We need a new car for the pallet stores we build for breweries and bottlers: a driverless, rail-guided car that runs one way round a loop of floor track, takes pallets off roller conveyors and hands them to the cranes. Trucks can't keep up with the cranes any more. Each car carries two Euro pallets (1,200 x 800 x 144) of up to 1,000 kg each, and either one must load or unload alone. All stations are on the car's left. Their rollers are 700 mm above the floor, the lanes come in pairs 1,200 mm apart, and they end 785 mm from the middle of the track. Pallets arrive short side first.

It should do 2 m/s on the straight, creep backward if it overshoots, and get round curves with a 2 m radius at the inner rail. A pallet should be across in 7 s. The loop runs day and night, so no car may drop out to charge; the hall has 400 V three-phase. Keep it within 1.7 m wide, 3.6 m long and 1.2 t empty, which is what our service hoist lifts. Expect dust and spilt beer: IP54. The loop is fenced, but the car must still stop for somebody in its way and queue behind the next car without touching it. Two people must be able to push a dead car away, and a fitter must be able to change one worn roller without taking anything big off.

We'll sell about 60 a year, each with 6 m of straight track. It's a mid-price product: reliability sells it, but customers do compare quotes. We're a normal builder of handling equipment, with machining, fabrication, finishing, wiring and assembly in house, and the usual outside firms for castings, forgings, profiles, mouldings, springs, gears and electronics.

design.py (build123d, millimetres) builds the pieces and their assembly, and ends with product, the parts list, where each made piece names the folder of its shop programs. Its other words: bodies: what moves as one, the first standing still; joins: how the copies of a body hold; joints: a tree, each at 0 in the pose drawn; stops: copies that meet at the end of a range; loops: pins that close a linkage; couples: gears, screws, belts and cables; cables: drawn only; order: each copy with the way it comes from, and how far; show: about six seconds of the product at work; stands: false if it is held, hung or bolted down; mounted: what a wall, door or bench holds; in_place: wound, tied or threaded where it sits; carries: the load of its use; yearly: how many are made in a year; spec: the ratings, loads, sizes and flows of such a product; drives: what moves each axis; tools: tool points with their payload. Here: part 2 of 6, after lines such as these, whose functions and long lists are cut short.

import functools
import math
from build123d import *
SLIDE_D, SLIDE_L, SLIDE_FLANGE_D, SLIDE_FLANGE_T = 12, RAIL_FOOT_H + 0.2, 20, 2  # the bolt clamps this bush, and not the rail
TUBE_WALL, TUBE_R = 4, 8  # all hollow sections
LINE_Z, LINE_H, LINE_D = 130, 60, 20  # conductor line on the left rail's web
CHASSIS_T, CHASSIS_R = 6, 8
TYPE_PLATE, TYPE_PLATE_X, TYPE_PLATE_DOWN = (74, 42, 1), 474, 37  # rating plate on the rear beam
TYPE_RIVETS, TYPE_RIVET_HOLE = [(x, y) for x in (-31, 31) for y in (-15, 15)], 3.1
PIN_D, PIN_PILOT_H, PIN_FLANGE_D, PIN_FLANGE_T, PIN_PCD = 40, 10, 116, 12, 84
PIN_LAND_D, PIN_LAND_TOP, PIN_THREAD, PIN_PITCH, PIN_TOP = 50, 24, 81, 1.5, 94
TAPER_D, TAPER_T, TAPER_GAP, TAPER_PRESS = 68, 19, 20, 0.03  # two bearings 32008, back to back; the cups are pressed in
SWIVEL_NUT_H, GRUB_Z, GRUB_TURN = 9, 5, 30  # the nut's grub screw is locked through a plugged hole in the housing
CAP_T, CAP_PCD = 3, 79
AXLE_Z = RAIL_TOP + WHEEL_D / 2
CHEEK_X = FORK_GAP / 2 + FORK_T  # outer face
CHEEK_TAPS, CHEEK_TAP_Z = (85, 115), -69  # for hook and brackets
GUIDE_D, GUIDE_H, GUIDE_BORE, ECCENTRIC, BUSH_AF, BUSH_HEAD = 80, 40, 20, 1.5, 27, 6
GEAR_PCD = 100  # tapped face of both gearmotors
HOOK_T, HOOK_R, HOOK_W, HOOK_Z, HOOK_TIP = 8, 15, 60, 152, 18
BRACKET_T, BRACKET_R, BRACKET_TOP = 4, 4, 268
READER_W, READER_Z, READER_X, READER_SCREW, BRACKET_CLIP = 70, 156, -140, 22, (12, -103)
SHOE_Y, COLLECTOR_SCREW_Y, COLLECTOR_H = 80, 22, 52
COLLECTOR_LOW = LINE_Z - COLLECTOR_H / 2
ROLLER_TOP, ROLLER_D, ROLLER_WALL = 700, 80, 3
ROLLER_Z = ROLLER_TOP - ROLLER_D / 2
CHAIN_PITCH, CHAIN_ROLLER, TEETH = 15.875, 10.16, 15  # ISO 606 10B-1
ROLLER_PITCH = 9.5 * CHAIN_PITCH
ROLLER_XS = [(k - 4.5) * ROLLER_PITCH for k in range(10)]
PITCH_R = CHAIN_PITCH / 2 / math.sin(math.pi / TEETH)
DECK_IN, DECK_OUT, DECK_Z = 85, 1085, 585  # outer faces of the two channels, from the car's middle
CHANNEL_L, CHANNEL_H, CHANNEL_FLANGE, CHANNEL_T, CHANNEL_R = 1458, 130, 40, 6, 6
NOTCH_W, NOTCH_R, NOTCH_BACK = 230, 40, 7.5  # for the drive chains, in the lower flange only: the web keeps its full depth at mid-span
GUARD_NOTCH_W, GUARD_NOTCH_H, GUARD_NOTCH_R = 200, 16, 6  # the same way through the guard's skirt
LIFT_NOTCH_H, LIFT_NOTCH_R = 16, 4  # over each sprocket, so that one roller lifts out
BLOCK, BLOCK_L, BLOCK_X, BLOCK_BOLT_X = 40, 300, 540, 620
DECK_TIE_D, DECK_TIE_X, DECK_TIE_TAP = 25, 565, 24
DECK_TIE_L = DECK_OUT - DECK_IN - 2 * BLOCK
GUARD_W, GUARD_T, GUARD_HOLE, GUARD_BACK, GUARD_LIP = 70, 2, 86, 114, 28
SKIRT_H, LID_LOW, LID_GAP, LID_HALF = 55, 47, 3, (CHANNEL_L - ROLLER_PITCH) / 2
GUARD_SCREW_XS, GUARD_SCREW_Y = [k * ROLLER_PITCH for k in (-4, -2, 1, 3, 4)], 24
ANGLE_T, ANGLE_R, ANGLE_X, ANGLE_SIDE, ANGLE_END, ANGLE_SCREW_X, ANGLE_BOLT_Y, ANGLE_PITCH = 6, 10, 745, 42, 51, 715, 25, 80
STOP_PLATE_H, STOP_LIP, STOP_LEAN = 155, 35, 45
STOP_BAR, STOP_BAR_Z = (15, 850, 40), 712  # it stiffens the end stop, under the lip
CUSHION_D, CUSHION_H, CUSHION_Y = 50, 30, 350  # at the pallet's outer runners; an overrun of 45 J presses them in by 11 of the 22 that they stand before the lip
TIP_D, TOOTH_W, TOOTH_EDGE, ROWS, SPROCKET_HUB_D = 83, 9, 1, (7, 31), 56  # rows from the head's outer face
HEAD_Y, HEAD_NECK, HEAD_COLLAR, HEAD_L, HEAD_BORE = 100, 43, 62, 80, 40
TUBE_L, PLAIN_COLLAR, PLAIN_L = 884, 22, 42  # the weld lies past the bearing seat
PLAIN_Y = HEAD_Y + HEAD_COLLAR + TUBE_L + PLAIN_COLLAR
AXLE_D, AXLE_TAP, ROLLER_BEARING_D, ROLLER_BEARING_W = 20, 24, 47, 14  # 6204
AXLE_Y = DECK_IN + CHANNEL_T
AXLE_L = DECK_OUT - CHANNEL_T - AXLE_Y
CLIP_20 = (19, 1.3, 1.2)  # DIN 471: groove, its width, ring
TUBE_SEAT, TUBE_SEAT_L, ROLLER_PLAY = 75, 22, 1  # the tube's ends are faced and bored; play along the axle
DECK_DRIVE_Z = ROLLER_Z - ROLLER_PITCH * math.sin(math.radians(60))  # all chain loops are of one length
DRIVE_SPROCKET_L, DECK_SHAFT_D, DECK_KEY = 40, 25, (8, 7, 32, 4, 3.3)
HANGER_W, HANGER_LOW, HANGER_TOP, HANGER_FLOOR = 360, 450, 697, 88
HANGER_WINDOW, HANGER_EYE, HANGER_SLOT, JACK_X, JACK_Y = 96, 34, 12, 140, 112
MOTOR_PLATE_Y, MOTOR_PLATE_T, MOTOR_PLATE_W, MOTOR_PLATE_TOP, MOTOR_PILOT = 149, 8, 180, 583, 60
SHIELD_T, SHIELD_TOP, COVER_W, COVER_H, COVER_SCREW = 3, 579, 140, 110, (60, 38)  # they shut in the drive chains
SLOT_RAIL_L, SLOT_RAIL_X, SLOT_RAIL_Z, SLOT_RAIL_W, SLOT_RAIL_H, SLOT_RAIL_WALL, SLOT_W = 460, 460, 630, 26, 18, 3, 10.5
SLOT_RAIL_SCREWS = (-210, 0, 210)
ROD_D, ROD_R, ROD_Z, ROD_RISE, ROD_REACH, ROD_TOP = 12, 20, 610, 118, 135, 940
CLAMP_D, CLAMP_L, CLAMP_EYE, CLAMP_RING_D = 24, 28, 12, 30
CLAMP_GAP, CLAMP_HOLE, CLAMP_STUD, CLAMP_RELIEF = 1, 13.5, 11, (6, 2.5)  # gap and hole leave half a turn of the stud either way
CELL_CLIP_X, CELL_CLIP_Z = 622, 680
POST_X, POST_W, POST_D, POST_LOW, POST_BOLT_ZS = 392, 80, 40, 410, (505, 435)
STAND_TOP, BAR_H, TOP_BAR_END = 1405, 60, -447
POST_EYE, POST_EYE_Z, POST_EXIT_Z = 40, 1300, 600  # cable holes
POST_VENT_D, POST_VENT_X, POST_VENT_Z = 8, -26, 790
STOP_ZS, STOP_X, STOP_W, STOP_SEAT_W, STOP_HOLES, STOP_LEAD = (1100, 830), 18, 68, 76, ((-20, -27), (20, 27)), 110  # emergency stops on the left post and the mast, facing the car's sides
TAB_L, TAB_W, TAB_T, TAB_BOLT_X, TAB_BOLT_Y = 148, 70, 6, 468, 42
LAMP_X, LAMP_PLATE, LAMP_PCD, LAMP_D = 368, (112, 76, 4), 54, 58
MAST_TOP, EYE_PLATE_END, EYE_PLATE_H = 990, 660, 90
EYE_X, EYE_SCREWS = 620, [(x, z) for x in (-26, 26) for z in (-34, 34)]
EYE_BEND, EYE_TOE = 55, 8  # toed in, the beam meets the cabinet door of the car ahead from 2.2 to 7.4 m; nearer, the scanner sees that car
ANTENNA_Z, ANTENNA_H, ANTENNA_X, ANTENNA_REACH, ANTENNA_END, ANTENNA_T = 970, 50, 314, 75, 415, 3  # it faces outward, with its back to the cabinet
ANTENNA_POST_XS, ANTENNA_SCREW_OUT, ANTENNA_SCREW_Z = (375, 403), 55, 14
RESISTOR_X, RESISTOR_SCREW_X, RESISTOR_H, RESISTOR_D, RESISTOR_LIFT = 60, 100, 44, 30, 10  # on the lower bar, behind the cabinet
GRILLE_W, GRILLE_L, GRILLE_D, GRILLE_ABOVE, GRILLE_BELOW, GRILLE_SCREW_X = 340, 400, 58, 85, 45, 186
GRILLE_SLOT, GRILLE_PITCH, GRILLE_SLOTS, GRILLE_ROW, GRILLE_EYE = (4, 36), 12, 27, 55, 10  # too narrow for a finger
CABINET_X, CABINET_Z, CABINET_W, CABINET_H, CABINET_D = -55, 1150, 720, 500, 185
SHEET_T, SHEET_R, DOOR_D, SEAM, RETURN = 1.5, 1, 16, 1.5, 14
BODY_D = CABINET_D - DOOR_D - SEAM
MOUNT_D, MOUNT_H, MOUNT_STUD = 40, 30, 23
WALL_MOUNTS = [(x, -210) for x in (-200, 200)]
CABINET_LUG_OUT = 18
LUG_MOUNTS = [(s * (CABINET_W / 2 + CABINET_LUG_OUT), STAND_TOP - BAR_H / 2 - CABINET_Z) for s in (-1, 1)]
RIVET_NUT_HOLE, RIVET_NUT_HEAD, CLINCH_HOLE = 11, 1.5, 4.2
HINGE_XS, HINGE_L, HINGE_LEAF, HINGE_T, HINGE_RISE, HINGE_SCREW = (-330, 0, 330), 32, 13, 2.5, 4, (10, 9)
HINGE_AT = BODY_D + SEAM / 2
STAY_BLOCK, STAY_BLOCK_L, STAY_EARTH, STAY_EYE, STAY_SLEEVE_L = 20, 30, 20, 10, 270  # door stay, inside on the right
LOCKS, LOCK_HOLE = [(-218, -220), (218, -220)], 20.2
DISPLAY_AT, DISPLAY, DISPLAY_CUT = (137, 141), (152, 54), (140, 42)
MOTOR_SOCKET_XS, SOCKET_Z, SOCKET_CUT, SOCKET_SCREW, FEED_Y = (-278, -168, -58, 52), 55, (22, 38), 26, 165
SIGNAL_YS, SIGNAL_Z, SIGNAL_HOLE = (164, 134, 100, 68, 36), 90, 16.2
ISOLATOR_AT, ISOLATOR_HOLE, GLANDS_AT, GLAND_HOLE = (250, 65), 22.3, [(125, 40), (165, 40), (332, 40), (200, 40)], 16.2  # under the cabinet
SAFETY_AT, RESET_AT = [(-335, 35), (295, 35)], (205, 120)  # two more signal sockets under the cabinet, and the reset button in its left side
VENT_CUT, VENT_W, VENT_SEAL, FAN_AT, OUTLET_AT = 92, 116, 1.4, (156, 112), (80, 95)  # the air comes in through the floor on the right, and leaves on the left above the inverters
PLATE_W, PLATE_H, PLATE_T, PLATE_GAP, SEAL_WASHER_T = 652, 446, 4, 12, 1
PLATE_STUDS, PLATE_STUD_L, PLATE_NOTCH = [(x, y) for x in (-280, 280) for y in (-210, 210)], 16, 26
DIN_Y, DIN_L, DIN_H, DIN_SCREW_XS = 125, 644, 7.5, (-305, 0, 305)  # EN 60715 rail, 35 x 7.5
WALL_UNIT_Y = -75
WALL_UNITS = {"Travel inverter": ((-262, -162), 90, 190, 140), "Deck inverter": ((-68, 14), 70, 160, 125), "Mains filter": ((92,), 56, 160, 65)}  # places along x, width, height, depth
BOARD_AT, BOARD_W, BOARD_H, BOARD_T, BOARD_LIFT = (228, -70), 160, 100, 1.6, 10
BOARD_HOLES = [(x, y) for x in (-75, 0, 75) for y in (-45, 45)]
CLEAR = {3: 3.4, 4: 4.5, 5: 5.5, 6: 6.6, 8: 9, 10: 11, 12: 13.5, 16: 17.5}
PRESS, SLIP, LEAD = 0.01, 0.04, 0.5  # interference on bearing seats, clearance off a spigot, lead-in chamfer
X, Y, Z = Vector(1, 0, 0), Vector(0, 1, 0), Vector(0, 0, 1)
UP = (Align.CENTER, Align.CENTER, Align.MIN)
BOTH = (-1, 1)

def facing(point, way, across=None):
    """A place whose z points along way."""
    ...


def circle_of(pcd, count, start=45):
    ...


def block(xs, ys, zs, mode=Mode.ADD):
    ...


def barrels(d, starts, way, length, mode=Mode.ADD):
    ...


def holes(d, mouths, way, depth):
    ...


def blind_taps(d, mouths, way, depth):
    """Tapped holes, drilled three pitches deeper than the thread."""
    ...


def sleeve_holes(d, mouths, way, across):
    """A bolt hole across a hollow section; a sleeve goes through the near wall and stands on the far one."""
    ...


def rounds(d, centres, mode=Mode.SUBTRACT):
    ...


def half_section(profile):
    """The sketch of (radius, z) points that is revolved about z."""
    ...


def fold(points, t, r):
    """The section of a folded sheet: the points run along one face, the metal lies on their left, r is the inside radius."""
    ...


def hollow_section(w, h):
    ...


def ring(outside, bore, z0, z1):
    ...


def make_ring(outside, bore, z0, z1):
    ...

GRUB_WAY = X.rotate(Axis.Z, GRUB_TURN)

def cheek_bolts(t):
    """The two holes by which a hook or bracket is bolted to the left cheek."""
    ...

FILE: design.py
def make_hook():
    """It reaches under the rail's head, so that the wheel can't lift."""
    low = HOOK_Z - AXLE_Z
    with BuildPart() as hook:
        extrude(Plane.XZ * fold([(-HOOK_T, BRACKET_TOP - AXLE_Z), (-HOOK_T, low), (CHEEK_X - HOOK_TIP, low)], HOOK_T, HOOK_R), amount=HOOK_W / 2, both=True)
        cheek_bolts(HOOK_T)
    return hook.part


def make_reader_bracket():
    low, x = READER_Z - AXLE_Z, READER_X + CHEEK_X
    with BuildPart() as bracket:
        extrude(Plane.XZ * fold([(x - 25, low), (0, low), (0, BRACKET_TOP - AXLE_Z)], BRACKET_T, BRACKET_R), amount=HOOK_W / 2, both=True)
        cheek_bolts(BRACKET_T)
        holes(CLEAR[5], [(x, s * READER_SCREW, low) for s in BOTH], Z, BRACKET_T)
        holes(4, [(0, *BRACKET_CLIP)], -X, BRACKET_T)
    return bracket.part


def make_collector_bracket():
    low, top, ear = COLLECTOR_LOW - AXLE_Z, BRACKET_TOP - AXLE_Z, CHEEK_TAPS[0] + 14
    half = [(45, low), (45, low + 70), (ear, CHEEK_TAP_Z - 14), (ear, top), (ear - 30, top), (ear - 50, CHEEK_TAP_Z - 8)]
    with BuildPart() as bracket:
        with BuildSketch() as outline:
            Polygon(*half, *[(-x, y) for x, y in half[::-1]], align=None)
            fillet(outline.vertices(), BRACKET_R)
            rounds(CLEAR[8], [(s * CHEEK_TAPS[0], CHEEK_TAP_Z) for s in BOTH])
            rounds(CLEAR[5], [(s * COLLECTOR_SCREW_Y, LINE_Z - AXLE_Z) for s in BOTH])
            rounds(20, [(0, LINE_Z - AXLE_Z)])  # the collector's lead
        extrude(amount=BRACKET_T)
    return bracket.part


# ---------------------------------------------------------------- decks

def make_plain_channel():
    """It opens toward +y; the origin is on the outer bottom edge."""
    with BuildPart() as channel:
        extrude(Plane.YZ * fold([(CHANNEL_FLANGE, CHANNEL_H), (0, CHANNEL_H), (0, 0), (CHANNEL_FLANGE, 0)], CHANNEL_T, CHANNEL_R), amount=CHANNEL_L / 2, both=True)
        holes(CLEAR[12], [(x, 0, ROLLER_Z - DECK_Z) for x in ROLLER_XS], Y, CHANNEL_T)
        holes(8, [(s * ANGLE_SCREW_X, 0, (CHANNEL_H + k * ANGLE_PITCH) / 2) for s in BOTH for k in BOTH], Y, CHANNEL_T)
        holes(5, [(s * SLOT_RAIL_X + x, 0, SLOT_RAIL_Z - DECK_Z) for s in BOTH for x in SLOT_RAIL_SCREWS], Y, CHANNEL_T)
        holes(4, [(s * CELL_CLIP_X, 0, CELL_CLIP_Z - DECK_Z) for s in BOTH], Y, CHANNEL_T)
    return channel.part


def folded_chain_channel():
    with BuildPart() as channel:
        add(make_plain_channel())
        with BuildSketch(Plane.XZ):
            with Locations(*[(x, CHANNEL_H) for x in ROLLER_XS]):
                RectangleRounded(GUARD_HOLE, 2 * LIFT_NOTCH_H, LIFT_NOTCH_R)
        extrude(amount=CHANNEL_FLANGE, dir=Y, mode=Mode.SUBTRACT)
        holes(CLEAR[12], [(s * ROLLER_PITCH, 0, ROLLER_Z - DECK_Z) for s in BOTH], Y, CHANNEL_T)  # for the hanger
        for s in BOTH:
            block((s * ROLLER_XS[-1], s * CHANNEL_L / 2), (0, CHANNEL_FLANGE), (CHANNEL_H - LIFT_NOTCH_H, CHANNEL_H), Mode.SUBTRACT)
        holes(6, [(s * x, GUARD_SCREW_Y, CHANNEL_H) for s in BOTH for x in GUARD_SCREW_XS[1:]], -Z, CHANNEL_T)
    return channel.part


def make_chain_channel():
    """The drive chains' notch ends in the bend, so it is cut after folding."""
    with BuildPart() as channel:
        add(folded_chain_channel())
        with BuildSketch():
            with Locations((0, NOTCH_BACK)):
                RectangleRounded(NOTCH_W, NOTCH_W, NOTCH_R, align=(Align.CENTER, Align.MIN))
        extrude(amount=CHANNEL_T + CHANNEL_R, mode=Mode.SUBTRACT)
    return channel.part


def make_foot_block():
    with BuildPart() as foot:
        Box(BLOCK_L, BLOCK, BLOCK, align=UP)
        blind_taps(12, [(BLOCK_BOLT_X - BLOCK_X, 0, 0)], Z, 23)
        holes(CLEAR[10], [(DECK_TIE_X - BLOCK_X, -BLOCK / 2, BLOCK / 2)], Y, BLOCK)
    return foot.part


def make_deck_tie():
    with BuildPart() as tie:
        Cylinder(DECK_TIE_D / 2, DECK_TIE_L, align=UP)
        blind_taps(10, [(0, 0, 0)], Z, DECK_TIE_TAP)
        blind_taps(10, [(0, 0, DECK_TIE_L)], -Z, DECK_TIE_TAP)
    return tie.part


GUARD_TOP, GUARD_TAB, GUARD_BEND, GUARD_CLEAR = CHANNEL_H + GUARD_T, ANGLE_END - ANGLE_T + 2, 2 * GUARD_T, ANGLE_X - ANGLE_SIDE - LID_GAP


def make_chain_guard():
    """The fixed part: a skirt under the rollers, and a full cover at the spare place."""
    end = CHANNEL_L / 2
    section = [(GUARD_LIP, CHANNEL_T), (GUARD_W, CHANNEL_T), (GUARD_W, GUARD_TOP), (-GUARD_T, GUARD_TOP), (-GUARD_T, GUARD_BACK)]
    with BuildPart() as guard:
        extrude(Plane.YZ * fold(section, GUARD_T, GUARD_T), amount=end - GUARD_BEND, both=True)
        extrude(Plane.XY.offset(CHANNEL_T + GUARD_BEND) * fold([(end, GUARD_TAB), (end, GUARD_W), (-end, GUARD_W), (-end, GUARD_TAB)], GUARD_T, GUARD_T),
                amount=GUARD_TOP - CHANNEL_T - 2 * GUARD_BEND, dir=Z)
        block((-end, LID_HALF - ROLLER_PITCH / 2 + GUARD_BEND + LID_GAP), (-GUARD_T, GUARD_W), (SKIRT_H, GUARD_TOP), Mode.SUBTRACT)
        block((GUARD_CLEAR, end), (-GUARD_T, GUARD_T), (GUARD_BACK, GUARD_TOP), Mode.SUBTRACT)  # clear of the corner angle
        with BuildSketch(Plane.XZ):
            RectangleRounded(GUARD_NOTCH_W, 2 * GUARD_NOTCH_H, GUARD_NOTCH_R)
        extrude(amount=GUARD_W, dir=Y, mode=Mode.SUBTRACT)
        holes(GUARD_HOLE, [(x, GUARD_W, ROLLER_Z - DECK_Z) for x in ROLLER_XS], -Y, GUARD_T)
        holes(CLEAR[6], [(GUARD_SCREW_XS[-1], GUARD_SCREW_Y, GUARD_TOP)], -Z, GUARD_T)
    return guard.part


def make_rear_guard():
    with BuildPart() as guard:
        add(make_chain_guard())
        mirror(about=Plane.YZ, mode=Mode.REPLACE)
    return guard.part


def make_guard_lid():
    """With four screws out, it lifts off the rollers and lays the chains and the hanger's nuts open."""
    end = LID_HALF + GUARD_BEND
    with BuildPart() as lid:
        extrude(Plane.YZ * fold([(GUARD_W + GUARD_T, LID_LOW), (GUARD_W + GUARD_T, GUARD_TOP), (-GUARD_T, GUARD_TOP), (-GUARD_T, GUARD_BACK)], GUARD_T, GUARD_T), amount=LID_HALF, both=True)
        extrude(Plane.XZ.offset(-GUARD_TAB) * fold([(end, SKIRT_H + LID_GAP), (end, GUARD_TOP), (-end, GUARD_TOP), (-end, SKIRT_H + LID_GAP)], GUARD_T, GUARD_T),
                amount=GUARD_W - GUARD_BEND - GUARD_TAB, dir=Y)
        with BuildSketch(Plane.XZ.offset(-GUARD_W)):
            with Locations(*[(x + ROLLER_PITCH / 2, ROLLER_Z - DECK_Z - GUARD_HOLE / 2) for x in ROLLER_XS[:-1]]):
                SlotCenterToCenter(GUARD_HOLE, GUARD_HOLE, rotation=90)
        extrude(amount=GUARD_T, dir=Y, mode=Mode.SUBTRACT)
        for s in BOTH:
            block((s * (GUARD_CLEAR - ROLLER_PITCH / 2), s * end), (-GUARD_T, GUARD_T), (GUARD_BACK, GUARD_TOP), Mode.SUBTRACT)  # clear of the corner angle
        holes(CLEAR[6], [(x + ROLLER_PITCH / 2, GUARD_SCREW_Y, GUARD_TOP) for x in GUARD_SCREW_XS[:-1]], -Z, GUARD_T)
    return lid.part


def make_corner_angle():
    """One leg lies on the channel's web, the other shuts its end; the origin is at the outer corner."""
    with BuildPart() as angle:
        extrude(fold([(-ANGLE_SIDE, 0), (0, 0), (0, ANGLE_END)], ANGLE_T, ANGLE_R), amount=CHANNEL_H / 2, both=True)
        holes(CLEAR[8], [(ANGLE_SCREW_X - ANGLE_X, 0, k * ANGLE_PITCH / 2) for k in BOTH], Y, ANGLE_T)
        holes(8, [(0, ANGLE_T + ANGLE_BOLT_Y, k * ANGLE_PITCH / 2) for k in BOTH], -X, ANGLE_T)
    return angle.part


def make_end_stop():
    lean, half = math.radians(STOP_LEAN), (DECK_OUT - DECK_IN) / 2
    lip = (ANGLE_T - STOP_LIP * math.sin(lean), STOP_PLATE_H + STOP_LIP * math.cos(lean))
    with BuildPart() as stop:
        extrude(Plane.XZ * fold([(ANGLE_T, 0), (ANGLE_T, STOP_PLATE_H), lip], ANGLE_T, ANGLE_R), amount=half, both=True)
        holes(CLEAR[8], [(0, s * (half - ANGLE_BOLT_Y), (CHANNEL_H + k * ANGLE_PITCH) / 2) for s in BOTH for k in BOTH], X, ANGLE_T)
    return stop.part


def make_stop_bar():
    with BuildPart() as bar:
        Box(*STOP_BAR)
        holes(10, [(-STOP_BAR[0] / 2, s * CUSHION_Y, 0) for s in BOTH], X, STOP_BAR[0])
    return bar.part


def tooth_gap():
    """ISO 606 gap along +x: the radii of seat and flank, and the points at which they meet and at which the flank leaves the tips' circle."""
    seat, flank, wrap = 0.505 * CHAIN_ROLLER, 0.12 * CHAIN_ROLLER * (TEETH + 2), math.radians(70 - 45 / TEETH)
    meet, centre = [Vector(PITCH_R - r * math.cos(wrap), r * math.sin(wrap)) for r in (seat, seat + flank)]
    out = TIP_D / 2 + 0.3
    turn = math.atan2(centre.Y, centre.X) - math.acos((centre.length ** 2 + out ** 2 - flank ** 2) / (2 * centre.length * out))
    return seat, flank, meet, Vector(out * math.cos(turn), out * math.sin(turn))


def tooth_gaps():
    seat, flank, meet, tip = tooth_gap()
    with BuildSketch() as gap:
        with BuildLine():
            RadiusArc(meet, tip, -flank)
            Line(tip, (tip.X + 1, tip.Y))
            mirror(about=Plane.XZ)
            Line((tip.X + 1, tip.Y), (tip.X + 1, -tip.Y))
            ThreePointArc(meet, (PITCH_R - seat, 0), (meet.X, -meet.Y))
        make_face()
    with BuildSketch() as gaps:
        with PolarLocations(0, TEETH):
            add(gap.sketch)
    return gaps.sketch


def twin_rows():
    """The turned outline of the two rows of teeth."""
    hub, tip, w = SPROCKET_HUB_D / 2, TIP_D / 2, TOOTH_W / 2
    row = [(hub, -w), (tip - TOOTH_EDGE, -w), (tip, TOOTH_EDGE - w), (tip, w - TOOTH_EDGE), (tip - TOOTH_EDGE, w), (hub, w)]
    return [(hub, 0), *[(r, z + at) for at in ROWS for r, z in row]]


def head_inside(length):
    seat = (ROLLER_BEARING_D - PRESS) / 2
    return [(HEAD_BORE / 2, length), (HEAD_BORE / 2, ROLLER_BEARING_W), (seat, ROLLER_BEARING_W), (seat, LEAD), (seat + LEAD, 0)]


def head_spigot(collar, length):
    spigot = TUBE_SEAT / 2 - 0.05
    return [(ROLLER_D / 2, collar), (spigot, collar), (spigot, length - 1), (spigot - 1, length)]


def make_sprocket_head():
    with BuildPart() as head:
        revolve(half_section([*twin_rows(), (SPROCKET_HUB_D / 2, HEAD_NECK), (ROLLER_D / 2, HEAD_NECK), *head_spigot(HEAD_COLLAR, HEAD_L), *head_inside(HEAD_L)]), Axis.Z)
        extrude(tooth_gaps(), amount=ROWS[1] + TOOTH_W / 2, dir=Z, mode=Mode.SUBTRACT)
    return head.part


def make_plain_head():
    with BuildPart() as head:
        revolve(half_section([(ROLLER_D / 2 - 1, 0), (ROLLER_D / 2, 1), *head_spigot(PLAIN_COLLAR, PLAIN_L), *head_inside(PLAIN_L)]), Axis.Z)
    return head.part


def roller_tube_profile():
    seat, bore, outside = TUBE_SEAT / 2, ROLLER_D / 2 - ROLLER_WALL, ROLLER_D / 2
    end = [(outside, 0), (seat, 0), (seat, TUBE_SEAT_L), (bore, TUBE_SEAT_L + ROLLER_WALL)]
    return end + [(r, TUBE_L - z) for r, z in end[::-1]]


def make_roller_tube():
    with BuildPart() as tube:
        revolve(half_section(roller_tube_profile()), Axis.Z)
    return tube.part


AXLE_GROOVES = (HEAD_Y - AXLE_Y - CLIP_20[1], PLAIN_Y + ROLLER_PLAY - AXLE_Y)


def make_roller_axle():
    with BuildPart() as axle:
        Cylinder((AXLE_D - SLIP) / 2, AXLE_L, align=UP)
        chamfer(axle.edges().filter_by(GeomType.CIRCLE), LEAD)
        for z in AXLE_GROOVES:
            revolve(ring(AXLE_D, CLIP_20[0], z, z + CLIP_20[1]), Axis.Z, mode=Mode.SUBTRACT)
        blind_taps(12, [(0, 0, 0)], Z, AXLE_TAP)
        blind_taps(12, [(0, 0, AXLE_L)], -Z, AXLE_TAP)
    return axle.part


def make_drive_sprocket():
    bore, long = DECK_SHAFT_D / 2, DRIVE_SPROCKET_L
    with BuildPart() as sprocket:
        revolve(half_section([*twin_rows(), (SPROCKET_HUB_D / 2, long), (bore + LEAD, long), (bore, long - LEAD), (bore, LEAD), (bore + LEAD, 0)]), Axis.Z)
        extrude(tooth_gaps(), amount=long, dir=Z, mode=Mode.SUBTRACT)
        block((0, bore + DECK_KEY[4]), (-DECK_KEY[0] / 2, DECK_KEY[0] / 2), (0, long), Mode.SUBTRACT)
        holes(6, [(0, 0, sum(ROWS) / 2)], -X, SPROCKET_HUB_D / 2)  # set screw
    return sprocket.part


def make_hanger():
    """It slides on the chain channel's web, to tension the drive chains; the origin is on the drive's axis, at the web."""
    low, top, axle = HANGER_LOW - DECK_DRIVE_Z, HANGER_TOP - DECK_DRIVE_Z, ROLLER_Z - DECK_DRIVE_Z
    with BuildPart() as hanger:
        extrude(Plane.YZ * fold([(-CHASSIS_T, top), (-CHASSIS_T, low), (HANGER_FLOOR - CHASSIS_T, low)], CHASSIS_T, CHASSIS_R), amount=HANGER_W / 2, both=True)
        with BuildSketch(Plane.XZ):
            RectangleRounded(HANGER_WINDOW, HANGER_WINDOW, 8)
            rounds(HANGER_EYE, [(s * ROLLER_PITCH / 2, axle) for s in BOTH], Mode.ADD)  # clear of the axle bolts
            with Locations(*[(s * ROLLER_PITCH, axle) for s in BOTH]):
                SlotCenterToCenter(HANGER_SLOT, CLEAR[12], rotation=90)
        extrude(amount=CHASSIS_T, mode=Mode.SUBTRACT)
        holes(CLEAR[10], [(s * JACK_X, JACK_Y - DECK_IN, low) for s in BOTH], Z, CHASSIS_T)
        holes(6, [(s * COVER_SCREW[0], 0, COVER_SCREW[1]) for s in BOTH], -Y, CHASSIS_T)
    return hanger.part


KEY_ANGLE = 4 * 360 / TEETH - 90  # of the drive sprocket's keyway and set screw


def make_hanger_shield():
    """It stands between the hanger's web and the motor plate; the origin is at the web, level with the drive's axis."""
    low, top, wide, corner = HANGER_LOW + CHASSIS_T - DECK_DRIVE_Z, SHIELD_TOP - DECK_DRIVE_Z, MOTOR_PLATE_Y - DECK_IN, CHASSIS_R + 1
    with BuildPart() as shield:
        with BuildSketch():
            Polygon((corner, low), (wide, low), (wide, top), (0, top), (0, low + corner), align=None)
            rounds(CLEAR[10], [(HEAD_Y + sum(ROWS) / 2 - DECK_IN, -MOTOR_PLATE_W / 2 * math.tan(math.radians(KEY_ANGLE)))])  # for the set screw's key
        extrude(amount=SHIELD_T)
    return shield.part


def make_hanger_cover():
    with BuildPart() as cover:
        with BuildSketch():
            RectangleRounded(COVER_W, COVER_H, 6)
            rounds(CLEAR[6], [(s * COVER_SCREW[0], COVER_SCREW[1]) for s in BOTH])
        extrude(amount=GUARD_T)
    return cover.part


def make_motor_plate():
    low, top = HANGER_LOW + CHASSIS_T - DECK_DRIVE_Z, MOTOR_PLATE_TOP - DECK_DRIVE_Z
    with BuildPart() as plate:
        with BuildSketch() as outline:
            with Locations((0, (low + top) / 2)):
                Rectangle(MOTOR_PLATE_W, top - low)
            fillet(outline.vertices().group_by(Axis.Y)[-1], 4)
            rounds(MOTOR_PILOT + 0.3, [(0, 0)])
            rounds(CLEAR[8], circle_of(GEAR_PCD, 4))
        extrude(amount=MOTOR_PLATE_T)
    return plate.part


def slot_rail_outline():
    w, h, t, lip = SLOT_RAIL_W / 2, SLOT_RAIL_H, SLOT_RAIL_WALL, SLOT_W / 2
    half = [(w, 0), (w, h - 1), (w - 1, h), (lip, h), (lip, h - t), (w - t, h - t), (w - t, t)]
    return half + [(-y, z) for y, z in half[::-1]]


def make_slot_rail():
    with BuildPart() as rail:
        with BuildSketch(Plane.YZ):
            Polygon(*slot_rail_outline(), align=None)
        extrude(amount=SLOT_RAIL_L / 2, both=True)
        holes(CLEAR[5], [(x, 0, 0) for x in SLOT_RAIL_SCREWS], Z, SLOT_RAIL_WALL)
    return rail.part


def make_sensor_rod():
    with BuildPart() as rod:
        with BuildLine() as path:
            FilletPolyline((0, 0, 0), (0, 0, ROD_RISE), (ROD_REACH, 0, ROD_RISE), (ROD_REACH, 0, ROD_TOP - ROD_Z), radius=ROD_R)
        with BuildSketch():
            Circle(ROD_D / 2)
        sweep(path=path.line)
        chamfer([rod.edges().filter_by(GeomType.CIRCLE).sort_by(Axis.Z)[k] for k in (0, -1)], LEAD)
    return rod.part


def make_rod_clamp():
    """Its stud runs loose into a slot nut or a photocell, until the cross hole lines up. The set screw then presses the rod on the ring, and draws all tight."""
    r, neck, relief = CLAMP_D / 2, CLAMP_RELIEF[0] / 2, CLAMP_GAP - CLAMP_RELIEF[1]
    with BuildPart() as clamp:
        revolve(half_section([(0, -CLAMP_STUD), (3, -CLAMP_STUD), (4, 1 - CLAMP_STUD), (4, relief), (neck, relief), (neck, CLAMP_GAP), (r - LEAD, CLAMP_GAP), (r, CLAMP_GAP + LEAD),
                              (r, CLAMP_L - 1), (r - 1, CLAMP_L), (0, CLAMP_L)]), Axis.Z)
        holes(CLAMP_HOLE, [(0, -r, CLAMP_EYE)], Y, CLAMP_D)
        holes(6, [(0, 0, CLAMP_L)], -Z, CLAMP_L - CLAMP_EYE)
    return clamp.part


# ---------------------------------------------------------------- stand and mast

def post(top):
    """An upright that is bolted to the face of an end beam; its back is toward +y."""
    with BuildPart() as upright:
        extrude(hollow_section(POST_W, POST_D), amount=top - POST_LOW)
        sleeve_holes(12, [(0, -POST_D / 2, z - POST_LOW) for z in POST_BOLT_ZS], Y, POST_D)
    return upright.part


def stop_post(top, stop_z):
    """The contact edge's lead comes up inside it, and leaves under the emergency stop."""
    with BuildPart() as upright:
        add(post(top))
        holes(POST_EYE, [(0, POST_D / 2, stop_z - STOP_LEAD - POST_LOW)], -Y, TUBE_WALL)
    return upright.part


def make_left_post():
    return stop_post(STAND_TOP - BAR_H, STOP_ZS[0])

def make_right_post():
    with BuildPart() as upright:
        add(post(STAND_TOP))
        holes(POST_EYE, [(0, -POST_D / 2, POST_EYE_Z - POST_LOW), (0, POST_D / 2 - TUBE_WALL, POST_EXIT_Z - POST_LOW)], Y, TUBE_WALL)
        holes(4, [(x - POST_X, -POST_D / 2, ANTENNA_Z - POST_LOW) for x in ANTENNA_POST_XS], Y, TUBE_WALL)
        holes(POST_VENT_D, [(POST_VENT_X, -POST_D / 2, POST_VENT_Z - POST_LOW)], Y, TUBE_WALL)
    return upright.part


def make_mast():
    return stop_post(MAST_TOP, STOP_ZS[1])


def make_stop_seat():
    with BuildPart() as seat:
        with BuildSketch() as outline:
            Rectangle(STOP_SEAT_W, STOP_SEAT_W)
            fillet(outline.vertices().group_by(Axis.X)[0], 6)
            rounds(4, STOP_HOLES)
        extrude(amount=BRACKET_T)
    return seat.part


TOP_BAR_L = POST_X - POST_W / 2 - TOP_BAR_END
LOWER_BAR_L = 2 * POST_X - POST_W


def make_top_bar():
    with BuildPart() as bar:
        extrude(Plane.YZ * hollow_section(POST_D, BAR_H), amount=TOP_BAR_L)
        holes(RIVET_NUT_HOLE, [(CABINET_X + x - TOP_BAR_END, -POST_D / 2, CABINET_Z + y - STAND_TOP + BAR_H / 2) for x, y in LUG_MOUNTS], Y, TUBE_WALL)
    return bar.part


def make_bar_cap():
    with BuildPart() as cap:
        with BuildSketch():
            RectangleRounded(POST_D - TUBE_WALL, BAR_H - TUBE_WALL, TUBE_R - TUBE_WALL / 2)
        extrude(amount=CAP_T)
    return cap.part


def make_lower_bar():
    with BuildPart() as bar:
        extrude(Plane.YZ * hollow_section(POST_D, BAR_H), amount=LOWER_BAR_L / 2, both=True)
        holes(RIVET_NUT_HOLE, [(CABINET_X + x, -POST_D / 2, 0) for x, _ in WALL_MOUNTS], Y, TUBE_WALL)
        holes(4, [(RESISTOR_X + s * x, POST_D / 2, 0) for s in BOTH for x in (RESISTOR_SCREW_X, GRILLE_SCREW_X)], -Y, TUBE_WALL)
    return bar.part


def make_foot_tab():
    with BuildPart() as tab:
        with BuildSketch() as outline:
            Rectangle(TAB_L, TAB_W, align=Align.MIN)
            fillet(outline.vertices().group_by(Axis.Y)[-1], 8)
            rounds(CLEAR[10], [(TAB_BOLT_X - POST_X + POST_W / 2, TAB_BOLT_Y)])
        extrude(amount=TAB_T)
    return tab.part


def make_lamp_plate():
    """The origin is under the lamp."""
    with BuildPart() as plate:
        with BuildSketch():
            with Locations((POST_X + POST_W / 2 + 6 - LAMP_PLATE[0] / 2 - LAMP_X, 0)):
                RectangleRounded(*LAMP_PLATE[:2], 6)
            rounds(14, [(0, 0)])
            rounds(4, circle_of(LAMP_PCD, 2, 90))
        extrude(amount=LAMP_PLATE[2])
    return plate.part


EYE_SEAT = Pos(-EYE_BEND, 0, 0) * Rot(0, EYE_TOE, 0) * Pos(EYE_BEND, 0, 0)


def make_sensor_plate():
    """The origin is behind the distance sensor, before the bend."""
    start, end = POST_X - POST_W / 2 + 10 - EYE_X, (EYE_SEAT * Pos(EYE_PLATE_END - EYE_X, 0, 0)).position
    with BuildPart() as plate:
        extrude(Plane.XZ * fold([(start, 0), (-EYE_BEND, 0), (end.X, end.Z)], BRACKET_T, 2 * BRACKET_R), amount=EYE_PLATE_H / 2, both=True)
        corners = plate.edges().filter_by(lambda edge: abs(edge.length - BRACKET_T) < 0.01).sort_by(Axis.X)
        fillet(corners[:2] + corners[-2:], 5)
        with Locations(EYE_SEAT):
            holes(CLEAR[5], EYE_SCREWS, Z, BRACKET_T)
    return plate.part


def make_antenna_bracket():
    with BuildPart() as bracket:
        extrude(fold([(ANTENNA_END - ANTENNA_X, 0), (0, 0), (0, -ANTENNA_REACH)], ANTENNA_T, ANTENNA_T), amount=ANTENNA_H / 2, both=True)
        holes(CLEAR[4], [(x - ANTENNA_X, 0, 0) for x in ANTENNA_POST_XS], -Y, ANTENNA_T)
        holes(CLEAR[4], [(0, -ANTENNA_SCREW_OUT, s * ANTENNA_SCREW_Z) for s in BOTH], X, ANTENNA_T)
    return bracket.part


GRILLE_H, GRILLE_MID = GRILLE_ABOVE + GRILLE_BELOW, (GRILLE_ABOVE - GRILLE_BELOW) / 2
RESISTOR_LEADS = [(RESISTOR_X - CABINET_X - GLANDS_AT[k][0], RESISTOR_LIFT + RESISTOR_D / 2) for k in (0, 3)]  # x and z, in line with their glands under the cabinet


def make_resistor_shield():
    """It shuts the guard at the back, and keeps the heat off the cabinet; y is up."""
    with BuildPart() as shield:
        with BuildSketch():
            with Locations((0, GRILLE_MID)):
                RectangleRounded(GRILLE_L, GRILLE_H, 3)
            rounds(CLEAR[4], [(s * x, 0) for s in BOTH for x in (RESISTOR_SCREW_X, GRILLE_SCREW_X)])
        extrude(amount=SHEET_T)
    return shield.part


def make_resistor_guard():
    """A box with a closed roof; y is up. The air comes in through its floor, and leaves high in its face."""
    half, corner = [(GRILLE_L / 2, SHEET_T), (GRILLE_W / 2, SHEET_T), (GRILLE_W / 2, GRILLE_D)], 2 * SHEET_T
    xs = [(k - (GRILLE_SLOTS - 1) / 2) * GRILLE_PITCH for k in range(GRILLE_SLOTS)]
    with BuildPart() as guard:
        extrude(Plane.XZ.offset(-GRILLE_MID) * fold(half + [(-x, z) for x, z in half[::-1]], SHEET_T, SHEET_T), amount=GRILLE_H / 2 - corner, both=True)
        extrude(Plane.YZ * fold([(GRILLE_ABOVE, 0), (GRILLE_ABOVE, GRILLE_D), (-GRILLE_BELOW, GRILLE_D), (-GRILLE_BELOW, 0)], SHEET_T, SHEET_T), amount=GRILLE_W / 2 - corner, both=True)
        with BuildSketch(Plane.XY.offset(GRILLE_D)):
            with Locations(*[(x, GRILLE_ROW) for x in xs]):
                SlotOverall(*GRILLE_SLOT[::-1], rotation=90)
        extrude(amount=-SHEET_T, mode=Mode.SUBTRACT)
        with BuildSketch(Plane.XZ.offset(GRILLE_BELOW)):
            with Locations(*[(x, RESISTOR_LEADS[0][1]) for x in xs if all(abs(x - lead) > GRILLE_PITCH for lead, _ in RESISTOR_LEADS)]):
                SlotOverall(*GRILLE_SLOT[::-1], rotation=90)
            rounds(GRILLE_EYE, RESISTOR_LEADS, Mode.ADD)
        extrude(amount=-SHEET_T, mode=Mode.SUBTRACT)
        holes(CLEAR[4], [(s * GRILLE_SCREW_X, 0, 0) for s in BOTH], Z, SHEET_T)
    return guard.part


# ---------------------------------------------------------------- cabinet

SOCKETS = [facing((x, -CABINET_H / 2, SOCKET_Z), -Y, X) for x in MOTOR_SOCKET_XS] + [facing((-CABINET_W / 2, FEED_Y, SOCKET_Z), -X, Y)]
VENTS = [facing((-CABINET_W / 2, *OUTLET_AT), -X), facing((FAN_AT[0], -CABINET_H / 2, FAN_AT[1]), -Y)]


def socket_holes(places):
    with Locations(*places):
        Box(*SOCKET_CUT, 2 * SHEET_T, mode=Mode.SUBTRACT)
        with Locations(*[(0, s * SOCKET_SCREW) for s in BOTH]):
            Cylinder(CLEAR[4] / 2, 2 * SHEET_T, mode=Mode.SUBTRACT)


def hinge_screws(side):
    return [(x + s * HINGE_SCREW[0], CABINET_H / 2, HINGE_AT + side * HINGE_SCREW[1]) for x in HINGE_XS for s in BOTH]


def make_cabinet_body():
    """Back, roof and floor, with a return lip for the gasket."""
    half = [(CABINET_H / 2, 0), (CABINET_H / 2, BODY_D), (CABINET_H / 2 - RETURN, BODY_D)]
    with BuildPart() as body:
        extrude(Plane.YZ * fold([(-y, z) for y, z in half[::-1]] + half, SHEET_T, SHEET_R), amount=CABINET_W / 2 - SHEET_T, both=True)
        holes(CLEAR[8], WALL_MOUNTS, Z, SHEET_T)
        socket_holes(SOCKETS[:4])
        with Locations(VENTS[1]):
            Box(VENT_CUT, VENT_CUT, 2 * SHEET_T, mode=Mode.SUBTRACT)
        for d, places in ((ISOLATOR_HOLE, [ISOLATOR_AT]), (GLAND_HOLE, GLANDS_AT), (SIGNAL_HOLE, SAFETY_AT)):
            holes(d, [(x, -CABINET_H / 2, z) for x, z in places], Y, SHEET_T)
        holes(CLINCH_HOLE, hinge_screws(-1), -Y, SHEET_T)
    return body.part


def cabinet_side(s):
    """It shuts one end of the body; its lip ends short of the body's."""
    w, h, corner = CABINET_W / 2, CABINET_H / 2, SHEET_T + SHEET_R
    with BuildPart() as side:
        extrude(Plane.XZ * fold([(s * w, 0), (s * w, BODY_D), (s * (w - RETURN), BODY_D)][::s], SHEET_T, SHEET_R), amount=h, both=True)
        fillet(side.edges().filter_by(Axis.X).group_by(Axis.Z)[0], corner)
        for k in BOTH:
            block((-w, w), (k * (h - RETURN - LEAD), k * h), (BODY_D - corner - 1, BODY_D), Mode.SUBTRACT)
    return side.part


def make_left_side():
    with BuildPart() as side:
        add(cabinet_side(-1))
        socket_holes(SOCKETS[4:])
        holes(ISOLATOR_HOLE, [(-CABINET_W / 2, *RESET_AT)], X, SHEET_T)
        with Locations(VENTS[0]):
            Box(VENT_CUT, VENT_CUT, 2 * SHEET_T, mode=Mode.SUBTRACT)
    return side.part


def make_right_side():
    with BuildPart() as side:
        add(cabinet_side(1))
        holes(SIGNAL_HOLE, [(CABINET_W / 2, y, SIGNAL_Z) for y in SIGNAL_YS], -X, SHEET_T)
    return side.part


def make_cabinet_lug():
    with BuildPart() as lug:
        with BuildSketch() as outline:
            Rectangle(2 * CABINET_LUG_OUT, MOUNT_D)
            fillet(outline.vertices().group_by(Axis.X)[-1], 15)
            rounds(CLEAR[8], [(0, 0)])
        extrude(amount=BRACKET_T)
    return lug.part


def make_cabinet_door():
    """Its face lies on z = 0, and its rim points to -z."""
    with BuildPart() as door:
        for plane, across, long in ((Plane.XZ, CABINET_W / 2, CABINET_H / 2), (Plane.YZ, CABINET_H / 2, CABINET_W / 2)):
            extrude(plane * fold([(across, -DOOR_D), (across, 0), (-across, 0), (-across, -DOOR_D)], SHEET_T, SHEET_R), amount=long - SHEET_T - SHEET_R, both=True)
        with Locations(DISPLAY_AT):
            Box(*DISPLAY_CUT, 2 * SHEET_T, mode=Mode.SUBTRACT)
        holes(LOCK_HOLE, LOCKS, -Z, SHEET_T)
        holes(CLINCH_HOLE, [(x, y, z - CABINET_D) for x, y, z in hinge_screws(1)], -Y, SHEET_T)
    return door.part


STAY_TAPS = [(5, (0, 0, 0), -Z, 12), (6, (STAY_BLOCK / 2, 0, -STAY_EARTH), -X, 9)]  # for the stay's pin and an earth screw


def make_stay_block():
    with BuildPart() as lump:
        block((-STAY_BLOCK / 2, STAY_BLOCK / 2), (-STAY_BLOCK / 2, STAY_BLOCK / 2), (-STAY_BLOCK_L, 0))
        for d, mouth, way, depth in STAY_TAPS:
            blind_taps(d, [mouth], way, depth)
    return lump.part


def wall_unit_screws(name):
    xs, _, h, _ = WALL_UNITS[name]
    return [(x, WALL_UNIT_Y + s * (h / 2 + 8)) for x in xs for s in BOTH]


EARTH_AT = (-315, 30)


def make_mounting_plate():
    with BuildPart() as plate:
        with BuildSketch():
            RectangleRounded(PLATE_W, PLATE_H, 5)
            rounds(CLEAR[8], PLATE_STUDS)
            with Locations(*[(x, y - PLATE_NOTCH / 2) for x, y in WALL_MOUNTS]):
                SlotCenterToCenter(PLATE_NOTCH, PLATE_NOTCH, rotation=90, mode=Mode.SUBTRACT)  # round the cabinet's own nuts
            rounds(4, [p for name in WALL_UNITS for p in wall_unit_screws(name)] + [(x, DIN_Y) for x in DIN_SCREW_XS])
            rounds(CLEAR[6], [EARTH_AT])
            rounds(3, [(BOARD_AT[0] + x, BOARD_AT[1] + y) for x, y in BOARD_HOLES])
        extrude(amount=PLATE_T)
    return plate.part


def make_io_board():
    with BuildPart() as board:
        with BuildSketch():
            Rectangle(BOARD_W, BOARD_H)
            rounds(3.2, BOARD_HOLES)
        extrude(amount=BOARD_T)
    return board.part


# ---------------------------------------------------------------- standard parts

HEX_HEADS = {5: (8, 3.5), 6: (10, 4), 8: (13, 5.3), 10: (16, 6.4), 12: (18, 7.5), 16: (24, 10)}
CAP_HEADS = {3: (5.5, 2.5), 4: (7, 3), 5: (8.5, 4), 6: (10, 5), 8: (13, 6)}
BUTTON_HEADS = {4: (7.6, 2.2, 2.5), 5: (9.5, 2.75, 3), 6: (10.5, 3.3, 4), 8: (14, 4.4, 5), 10: (17.5, 5.5, 6)}
NUT_HEIGHTS = {6: 5.2, 8: 6.8, 10: 8.4, 12: 10.8, 16: 14.8}
# Bolts are class 8.8. On the car, each screw that has no self-locking nut or jam nut goes in with medium thread locker; earth screws have serrated washers.
FASTENERS = {
    "Foot stud": "ROD M12x90", "Foot nut": "ISO4032 M12", "Jam nut": "ISO4035 M12", "Rail bolt": "ISO4017 M8x30", "Joint bolt": "ISO4017 M8x30", "Line screw": "ISO4762 M5x20", "Trunk screw": "ISO7380 M4x8",
    "Strap screw": "ISO4017 M6x12", "Strap nut": "ISO4032 M6", "Swivel plug": "ISO4026 M8x10", "Target screw": "ISO4762 M6x10",
    "Swivel bolt": "ISO4017 M16x40", "Carriage bolt": "ISO4017 M16x35", "Cap screw": "ISO4762 M5x12", "Pin screw": "ISO10642 M12x25", "Housing bolt": "ISO4017 M10x25", "Carrier bolt": "ISO4017 M10x30",
    "Arm bolt": "ISO4017 M8x20", "Anchor bolt": "ISO4017 M12x60", "End bolt": "ISO4017 M12x30", "Hook bolt": "ISO4017 M8x20",
    "Collector bolt": "ISO4017 M8x16", "Collector screw": "ISO4762 M5x10", "Reader bolt": "ISO4017 M8x16", "Reader screw": "ISO4762 M5x10", "Brush screw": "ISO4762 M6x20",
    "Duct screw": "ISO7380 M4x6", "Clamp screw": "ISO4762 M4x30", "Clip screw": "ISO7380 M4x6", "Tray screw": "ISO7380 M6x16", "Fuse box screw": "ISO4762 M4x8", "Scanner screw": "ISO4762 M6x10",
    "Band bolt": "ISO4017 M8x20", "Band nut": "ISO7040 M8", "Edge screw": "ISO4762 M5x12", "Buffer nut": "ISO7040 M12", "Stop screw": "ISO4762 M4x16",
    "Inner axle bolt": "ISO4017 M12x25", "Outer axle bolt": "ISO4017 M12x25", "Spare bolt": "ISO4017 M12x25", "Spare nut": "ISO7040 M12",
    "Inner tie screw": "ISO7380 M10x60", "Outer tie screw": "ISO7380 M10x60", "Guard screw": "ISO7380 M6x8", "Angle screw": "ISO7380 M8x12", "Stop bolt": "ISO4017 M8x12",
    "Hanger nut": "ISO7040 M12", "Cover screw": "ISO4017 M6x8", "Motor bolt": "ISO4017 M8x18", "Sprocket screw": "ISO4026 M6x12", "Jack bolt": "ISO4017 M10x150", "Jack nut": "ISO4032 M10",
    "Deck bolt": "ISO4017 M12x25", "Slot rail screw": "ISO7380 M5x8", "Rod screw": "ISO4026 M6x10", "Cell screw": "ISO4026 M6x10", "Junction screw": "ISO4762 M5x12",
    "Post bolt": "ISO4017 M12x65", "Post nut": "ISO7040 M12", "Tab bolt": "ISO4017 M10x30", "Tab nut": "ISO7040 M10", "Lamp screw": "ISO4762 M4x16", "Sensor screw": "ISO7380 M5x10",
    "Bracket screw": "ISO7380 M4x8", "Antenna screw": "ISO7380 M4x8", "Resistor screw": "ISO4762 M4x20", "Grille screw": "ISO7380 M4x8",
    "Cabinet nut": "ISO7040 M8", "Plate nut": "ISO7040 M8", "Socket screw": "ISO4762 M4x8", "Hinge screw": "ISO10642 M3x6", "Tongue screw": "ISO4017 M5x10",
    "Unit screw": "ISO4762 M4x8", "Din rail screw": "ISO7380 M4x6", "Earth screw": "ISO4017 M6x12", "Earth nut": "ISO4032 M6", "Bond screw": "ISO4017 M6x8", "Board screw": "ISO4762 M3x6"}


def hexagon(flats, height, z=0):
    with BuildPart() as prism:
        with BuildSketch(Plane.XY.offset(z)):
            RegularPolygon(flats / 2, 6, major_radius=False)
        extrude(amount=height)
        revolve(half_section([(0, z), (0.6 * flats, z), (0.6 * flats, z + height - 0.07 * flats), (0.48 * flats, z + height), (0, z + height)]), Axis.Z, mode=Mode.INTERSECT)
    return prism.part


def shank(d, length, top=0):
    tip = min(0.6, 0.15 * d)
    return half_section([(0, -length), (d / 2 - tip, -length), (d / 2, tip - length), (d / 2, top), (0, top)])


def make_nut(d, flats, height):
    with BuildPart() as nut:
        add(hexagon(flats, height))
        holes(d, [(0, 0, 0)], Z, height)
    return nut.part


def sizes_of(standard):
    """'ISO4017 M8x20' gives 'ISO4017', 8 and 20."""
    kind, size = standard.split()
    d, _, length = size[1:].partition("x")
    return kind, int(d), int(length or 0)


@functools.cache
def make_fastener(standard):
    kind, d, length = sizes_of(standard)
    if kind == "ISO7040":
        flats, high = HEX_HEADS[d][0], NUT_HEIGHTS[d]
        with BuildPart() as nut:
            add(make_nut(d, flats, high))
            revolve(half_section([(d / 2, high), (0.47 * flats, high), (0.47 * flats, high + 0.2 * d), (0.4 * flats, high + 0.3 * d), (d / 2, high + 0.3 * d)]), Axis.Z)
        return nut.part
    if kind in ("ISO4032", "ISO4035"):
        return make_nut(d, HEX_HEADS[d][0], NUT_HEIGHTS[d] if kind == "ISO4032" else d / 2)
    with BuildPart() as screw:
        revolve(shank(d, length), Axis.Z)
        top, key, deep = 0, 0, 0.45 * d
        if kind == "ISO4017":
            add(hexagon(*HEX_HEADS[d]))
        elif kind == "ISO4762":
            Cylinder(CAP_HEADS[d][0] / 2, d, align=UP)
            top, key = d, CAP_HEADS[d][1]
        elif kind == "ISO7380":
            head, top, key = BUTTON_HEADS[d]
            with BuildSketch(Plane.XZ):
                with BuildLine():
                    Polyline((0.2 * head, top), (0, top), (0, 0), (head / 2, 0), (head / 2, 0.15 * top))
                    RadiusArc((head / 2, 0.15 * top), (0.2 * head, top), -0.55 * head)
                make_face()
            revolve(axis=Axis.Z)
            deep = 0.6 * top
        elif kind == "ISO10642":
            revolve(half_section([(0, -0.62 * d), (d / 2, -0.62 * d), (1.12 * d, 0), (0, 0)]), Axis.Z)
            key = 2 * d / 3
        elif kind == "ISO4026":
            key = d / 2
        if key:
            with BuildSketch(Plane.XY.offset(top)):
                RegularPolygon(key / 2, 6, major_radius=False)
            extrude(amount=-deep, mode=Mode.SUBTRACT)
    return screw.part


def make_flange_bolt(length):
    """DIN 6921 M12."""
    with BuildPart() as bolt:
        revolve(shank(12, length), Axis.Z)
        revolve(half_section([(0, 0), (13.3, 0), (13.3, 1.8), (8, 4.1), (0, 4.1)]), Axis.Z)
        add(hexagon(16, 11.5))
    return bolt.part


def make_type_plate():
    with BuildPart() as plate:
        with BuildSketch():
            RectangleRounded(*TYPE_PLATE[:2], 3)
            rounds(TYPE_RIVET_HOLE, TYPE_RIVETS)
        extrude(amount=TYPE_PLATE[2])
    return plate.part


def make_type_rivet():
    """As set, with its bulb behind the wall."""
    r, back = TYPE_RIVET_HOLE / 2, -TYPE_PLATE[2] - CHASSIS_T
    with BuildPart() as rivet:
        revolve(half_section([(0, 0.4), (1, 0.4), (1, 1.3), (2, 1.1), (3.15, 0.45), (3.15, 0), (r, 0), (r, back), (2.15, back), (2.15, back - 1.2), (r, back - 3), (0, back - 3)]), Axis.Z)
    return rivet.part


def make_slide_bush():
    with BuildPart() as bush:
        revolve(ring(SLIDE_D, 8.4, 0, SLIDE_L), Axis.Z)
        revolve(ring(SLIDE_FLANGE_D, 8.4, SLIDE_L, SLIDE_L + SLIDE_FLANGE_T), Axis.Z)
    return bush.part


def make_shoulder_screw():
    """ISO 7379, 6 x 10, M5."""
    with BuildPart() as screw:
        revolve(half_section([(0, -9.5), (2, -9.5), (2.5, -9), (2.5, -2.4), (1.93, -2.4), (1.93, 0), (3, 0), (3, STAY_EYE), (5, STAY_EYE), (5, STAY_EYE + 4.5), (0, STAY_EYE + 4.5)]), Axis.Z)
        with BuildSketch(Plane.XY.offset(STAY_EYE + 4.5)):
            RegularPolygon(1.5, 6, major_radius=False)
        extrude(amount=-2.4, mode=Mode.SUBTRACT)
    return screw.part


def make_rivet_nut():
    """As set, with its collar behind the wall."""
    r = RIVET_NUT_HOLE / 2
    with BuildPart() as nut:
        revolve(half_section([(4.5, RIVET_NUT_HEAD), (8, RIVET_NUT_HEAD), (8, 0), (r, 0), (r, -TUBE_WALL), (7, -TUBE_WALL), (7, -TUBE_WALL - 2), (r, -TUBE_WALL - 2),
                              (r, -15), (4, -15), (4, -7), (4.5, -7)]), Axis.Z)
    return nut.part


def make_clinch_nut(height, shut):
    with BuildPart() as nut:
        revolve(half_section([(1.5, -0.9), (CLINCH_HOLE / 2, -0.9), (CLINCH_HOLE / 2, 0), (3.15, 0), (3.15, height), (1.5, height)]), Axis.Z)
        if shut:
            barrels(6.3, [(0, 0, height)], Z, 1.5)
    return nut.part


def make_inner_ring(bore, outside, width):
    return make_ring(bore + 0.32 * (outside - bore), bore, 0, width)


def make_outer_ring(bore, outside, width):
    return make_ring(outside, bore + 0.32 * (outside - bore) + 0.2, 0, width)


def make_taper_cup():
    with BuildPart() as cup:
        revolve(half_section([(28.3, 0), (TAPER_D / 2 - 1, 0), (TAPER_D / 2, 1), (TAPER_D / 2, 14.5), (31.9, 14.5)]), Axis.Z)
    return cup.part


def make_taper_cone():
    with BuildPart() as cone:
        revolve(half_section([(PIN_D / 2, 0), (23, 0), (23, 2.5), (22.5, 2.5), (25, 15.4), (27.2, 15.4), (27.2, TAPER_T), (PIN_D / 2, TAPER_T)]), Axis.Z)
        with Locations(*[Rot(0, 0, 20 * k) * Pos(27.05, 0, 9) * Rot(0, 12.4, 0) for k in range(18)]):
            Cone(3.17, 3.5, 12.6)  # rollers
    return cone.part


def make_swivel_nut():
    with BuildPart() as nut:
        revolve(half_section([(PIN_D / 2, 0), (25, 0), (29, 2), (29, SWIVEL_NUT_H), (PIN_D / 2, SWIVEL_NUT_H)]), Axis.Z)
        with PolarLocations(29, 4):
            Box(5, 6, SWIVEL_NUT_H, align=UP, mode=Mode.SUBTRACT)
        with BuildSketch(Plane(GRUB_WAY * 29 + Z * GRUB_Z, z_dir=GRUB_WAY)):
            RegularPolygon(1.5, 6, major_radius=False)  # the grub screw's socket
        extrude(amount=-3, mode=Mode.SUBTRACT)
    return nut.part


def make_swivel_seal():
    shaft, bore = PIN_LAND_D / 2, TAPER_D / 2
    with BuildPart() as seal:
        revolve(half_section([(shaft + 2, 0), (bore, 0), (bore, 8), (bore - 2, 8), (bore - 2, 2), (shaft + 3.5, 2), (shaft + 3, 7), (shaft + 1, 7), (shaft, 5.5), (shaft, 5)]), Axis.Z)
    return seal.part


def make_circlip(clip, back, lug):
    inner = clip[0] / 2
    with BuildPart() as circlip:
        with BuildSketch():
            rounds(2 * inner + 1.6 * back, [(0, 0.2 * back)], Mode.ADD)
            Rectangle(3 * lug, inner + lug, align=(Align.CENTER, Align.MAX))
            Circle(inner + lug, mode=Mode.INTERSECT)
            Circle(inner, mode=Mode.SUBTRACT)
            Rectangle(0.9 * lug, inner + 2 * lug, align=(Align.CENTER, Align.MAX), mode=Mode.SUBTRACT)
        extrude(amount=clip[2])
    return circlip.part


def make_bore_circlip(clip, back, lug):
    outer = clip[0] / 2
    with BuildPart() as circlip:
        with BuildSketch():
            Circle(outer)
            rounds(2 * outer - 1.6 * back, [(0, -0.2 * back)])
            Rectangle(4 * lug, outer, align=(Align.CENTER, Align.MAX))
            Circle(outer, mode=Mode.INTERSECT)
            Circle(outer - lug, mode=Mode.SUBTRACT)
            Rectangle(2.5 * lug, outer, align=(Align.CENTER, Align.MAX), mode=Mode.SUBTRACT)
        extrude(amount=clip[2])
    return circlip.part


def make_key(key):
    with BuildPart() as bar:
        with BuildSketch():
            SlotOverall(key[2], key[0])
        extrude(amount=key[1])
    return bar.part


def make_chain():
    """34 links round two sprockets, the first at the origin, with a roller at the top of it."""
    wrap = [(PITCH_R * math.sin(math.radians(a)), PITCH_R * math.cos(math.radians(a))) for a in [(k + 0.5) * 360 / TEETH for k in range(TEETH // 2)]]
    half = [Vector(k * CHAIN_PITCH, PITCH_R) for k in range(10)] + [Vector(ROLLER_PITCH + x, y) for x, y in wrap]
    pins = half + [Vector(ROLLER_PITCH, 0) - p for p in half]
    links = [Location((p + q) / 2, (0, 0, math.degrees(math.atan2(q.Y - p.Y, q.X - p.X)))) for p, q in zip(pins, pins[1:] + pins[:1])]
    with BuildPart() as chain:
        for z, some in ((4.85, links[::2]), (6.55, links[1::2])):
            with BuildSketch(Plane.XY.offset(z), Plane.XY.offset(-z - 1.7)):
                with Locations(*some):
                    SlotCenterToCenter(CHAIN_PITCH, 14.7)
            extrude(amount=1.7)
        with Locations(*pins):
            Cylinder(CHAIN_ROLLER / 2, 9.7)
    return chain.part


def make_guide_roller():
    with BuildPart() as roller:
        revolve(half_section([(16.1, 1), (32, 1), (32, GUIDE_H - 1), (16.1, GUIDE_H - 1), (16.1, GUIDE_H - 9), (18.1, GUIDE_H - 9), (18.1, 9), (16.1, 9)]), Axis.Z)
    return roller.part


def make_guide_tread():
    with BuildPart() as tread:
        revolve(half_section([(32, 1), (GUIDE_D / 2 - 2, 1), (GUIDE_D / 2, 3), (GUIDE_D / 2, GUIDE_H - 3), (GUIDE_D / 2 - 2, GUIDE_H - 1), (32, GUIDE_H - 1)]), Axis.Z)
    return tread.part


def make_guide_ring():
    with BuildPart() as inner:
        revolve(half_section([(GUIDE_BORE / 2, 0), (16, 0), (16, 9.1), (18, 9.1), (18, GUIDE_H - 9.1), (16, GUIDE_H - 9.1), (16, GUIDE_H), (GUIDE_BORE / 2, GUIDE_H)]), Axis.Z)
    return inner.part


# ---------------------------------------------------------------- gearmotors: the output runs along z, the motor along x

GEAR_WALL, HOLLOW_D, DECK_SHAFT_OUT = 12, 50, MOTOR_PLATE_Y + MOTOR_PLATE_T - HEAD_Y
DECK_KEY_AT = DRIVE_SPROCKET_L / 2 - DECK_SHAFT_OUT
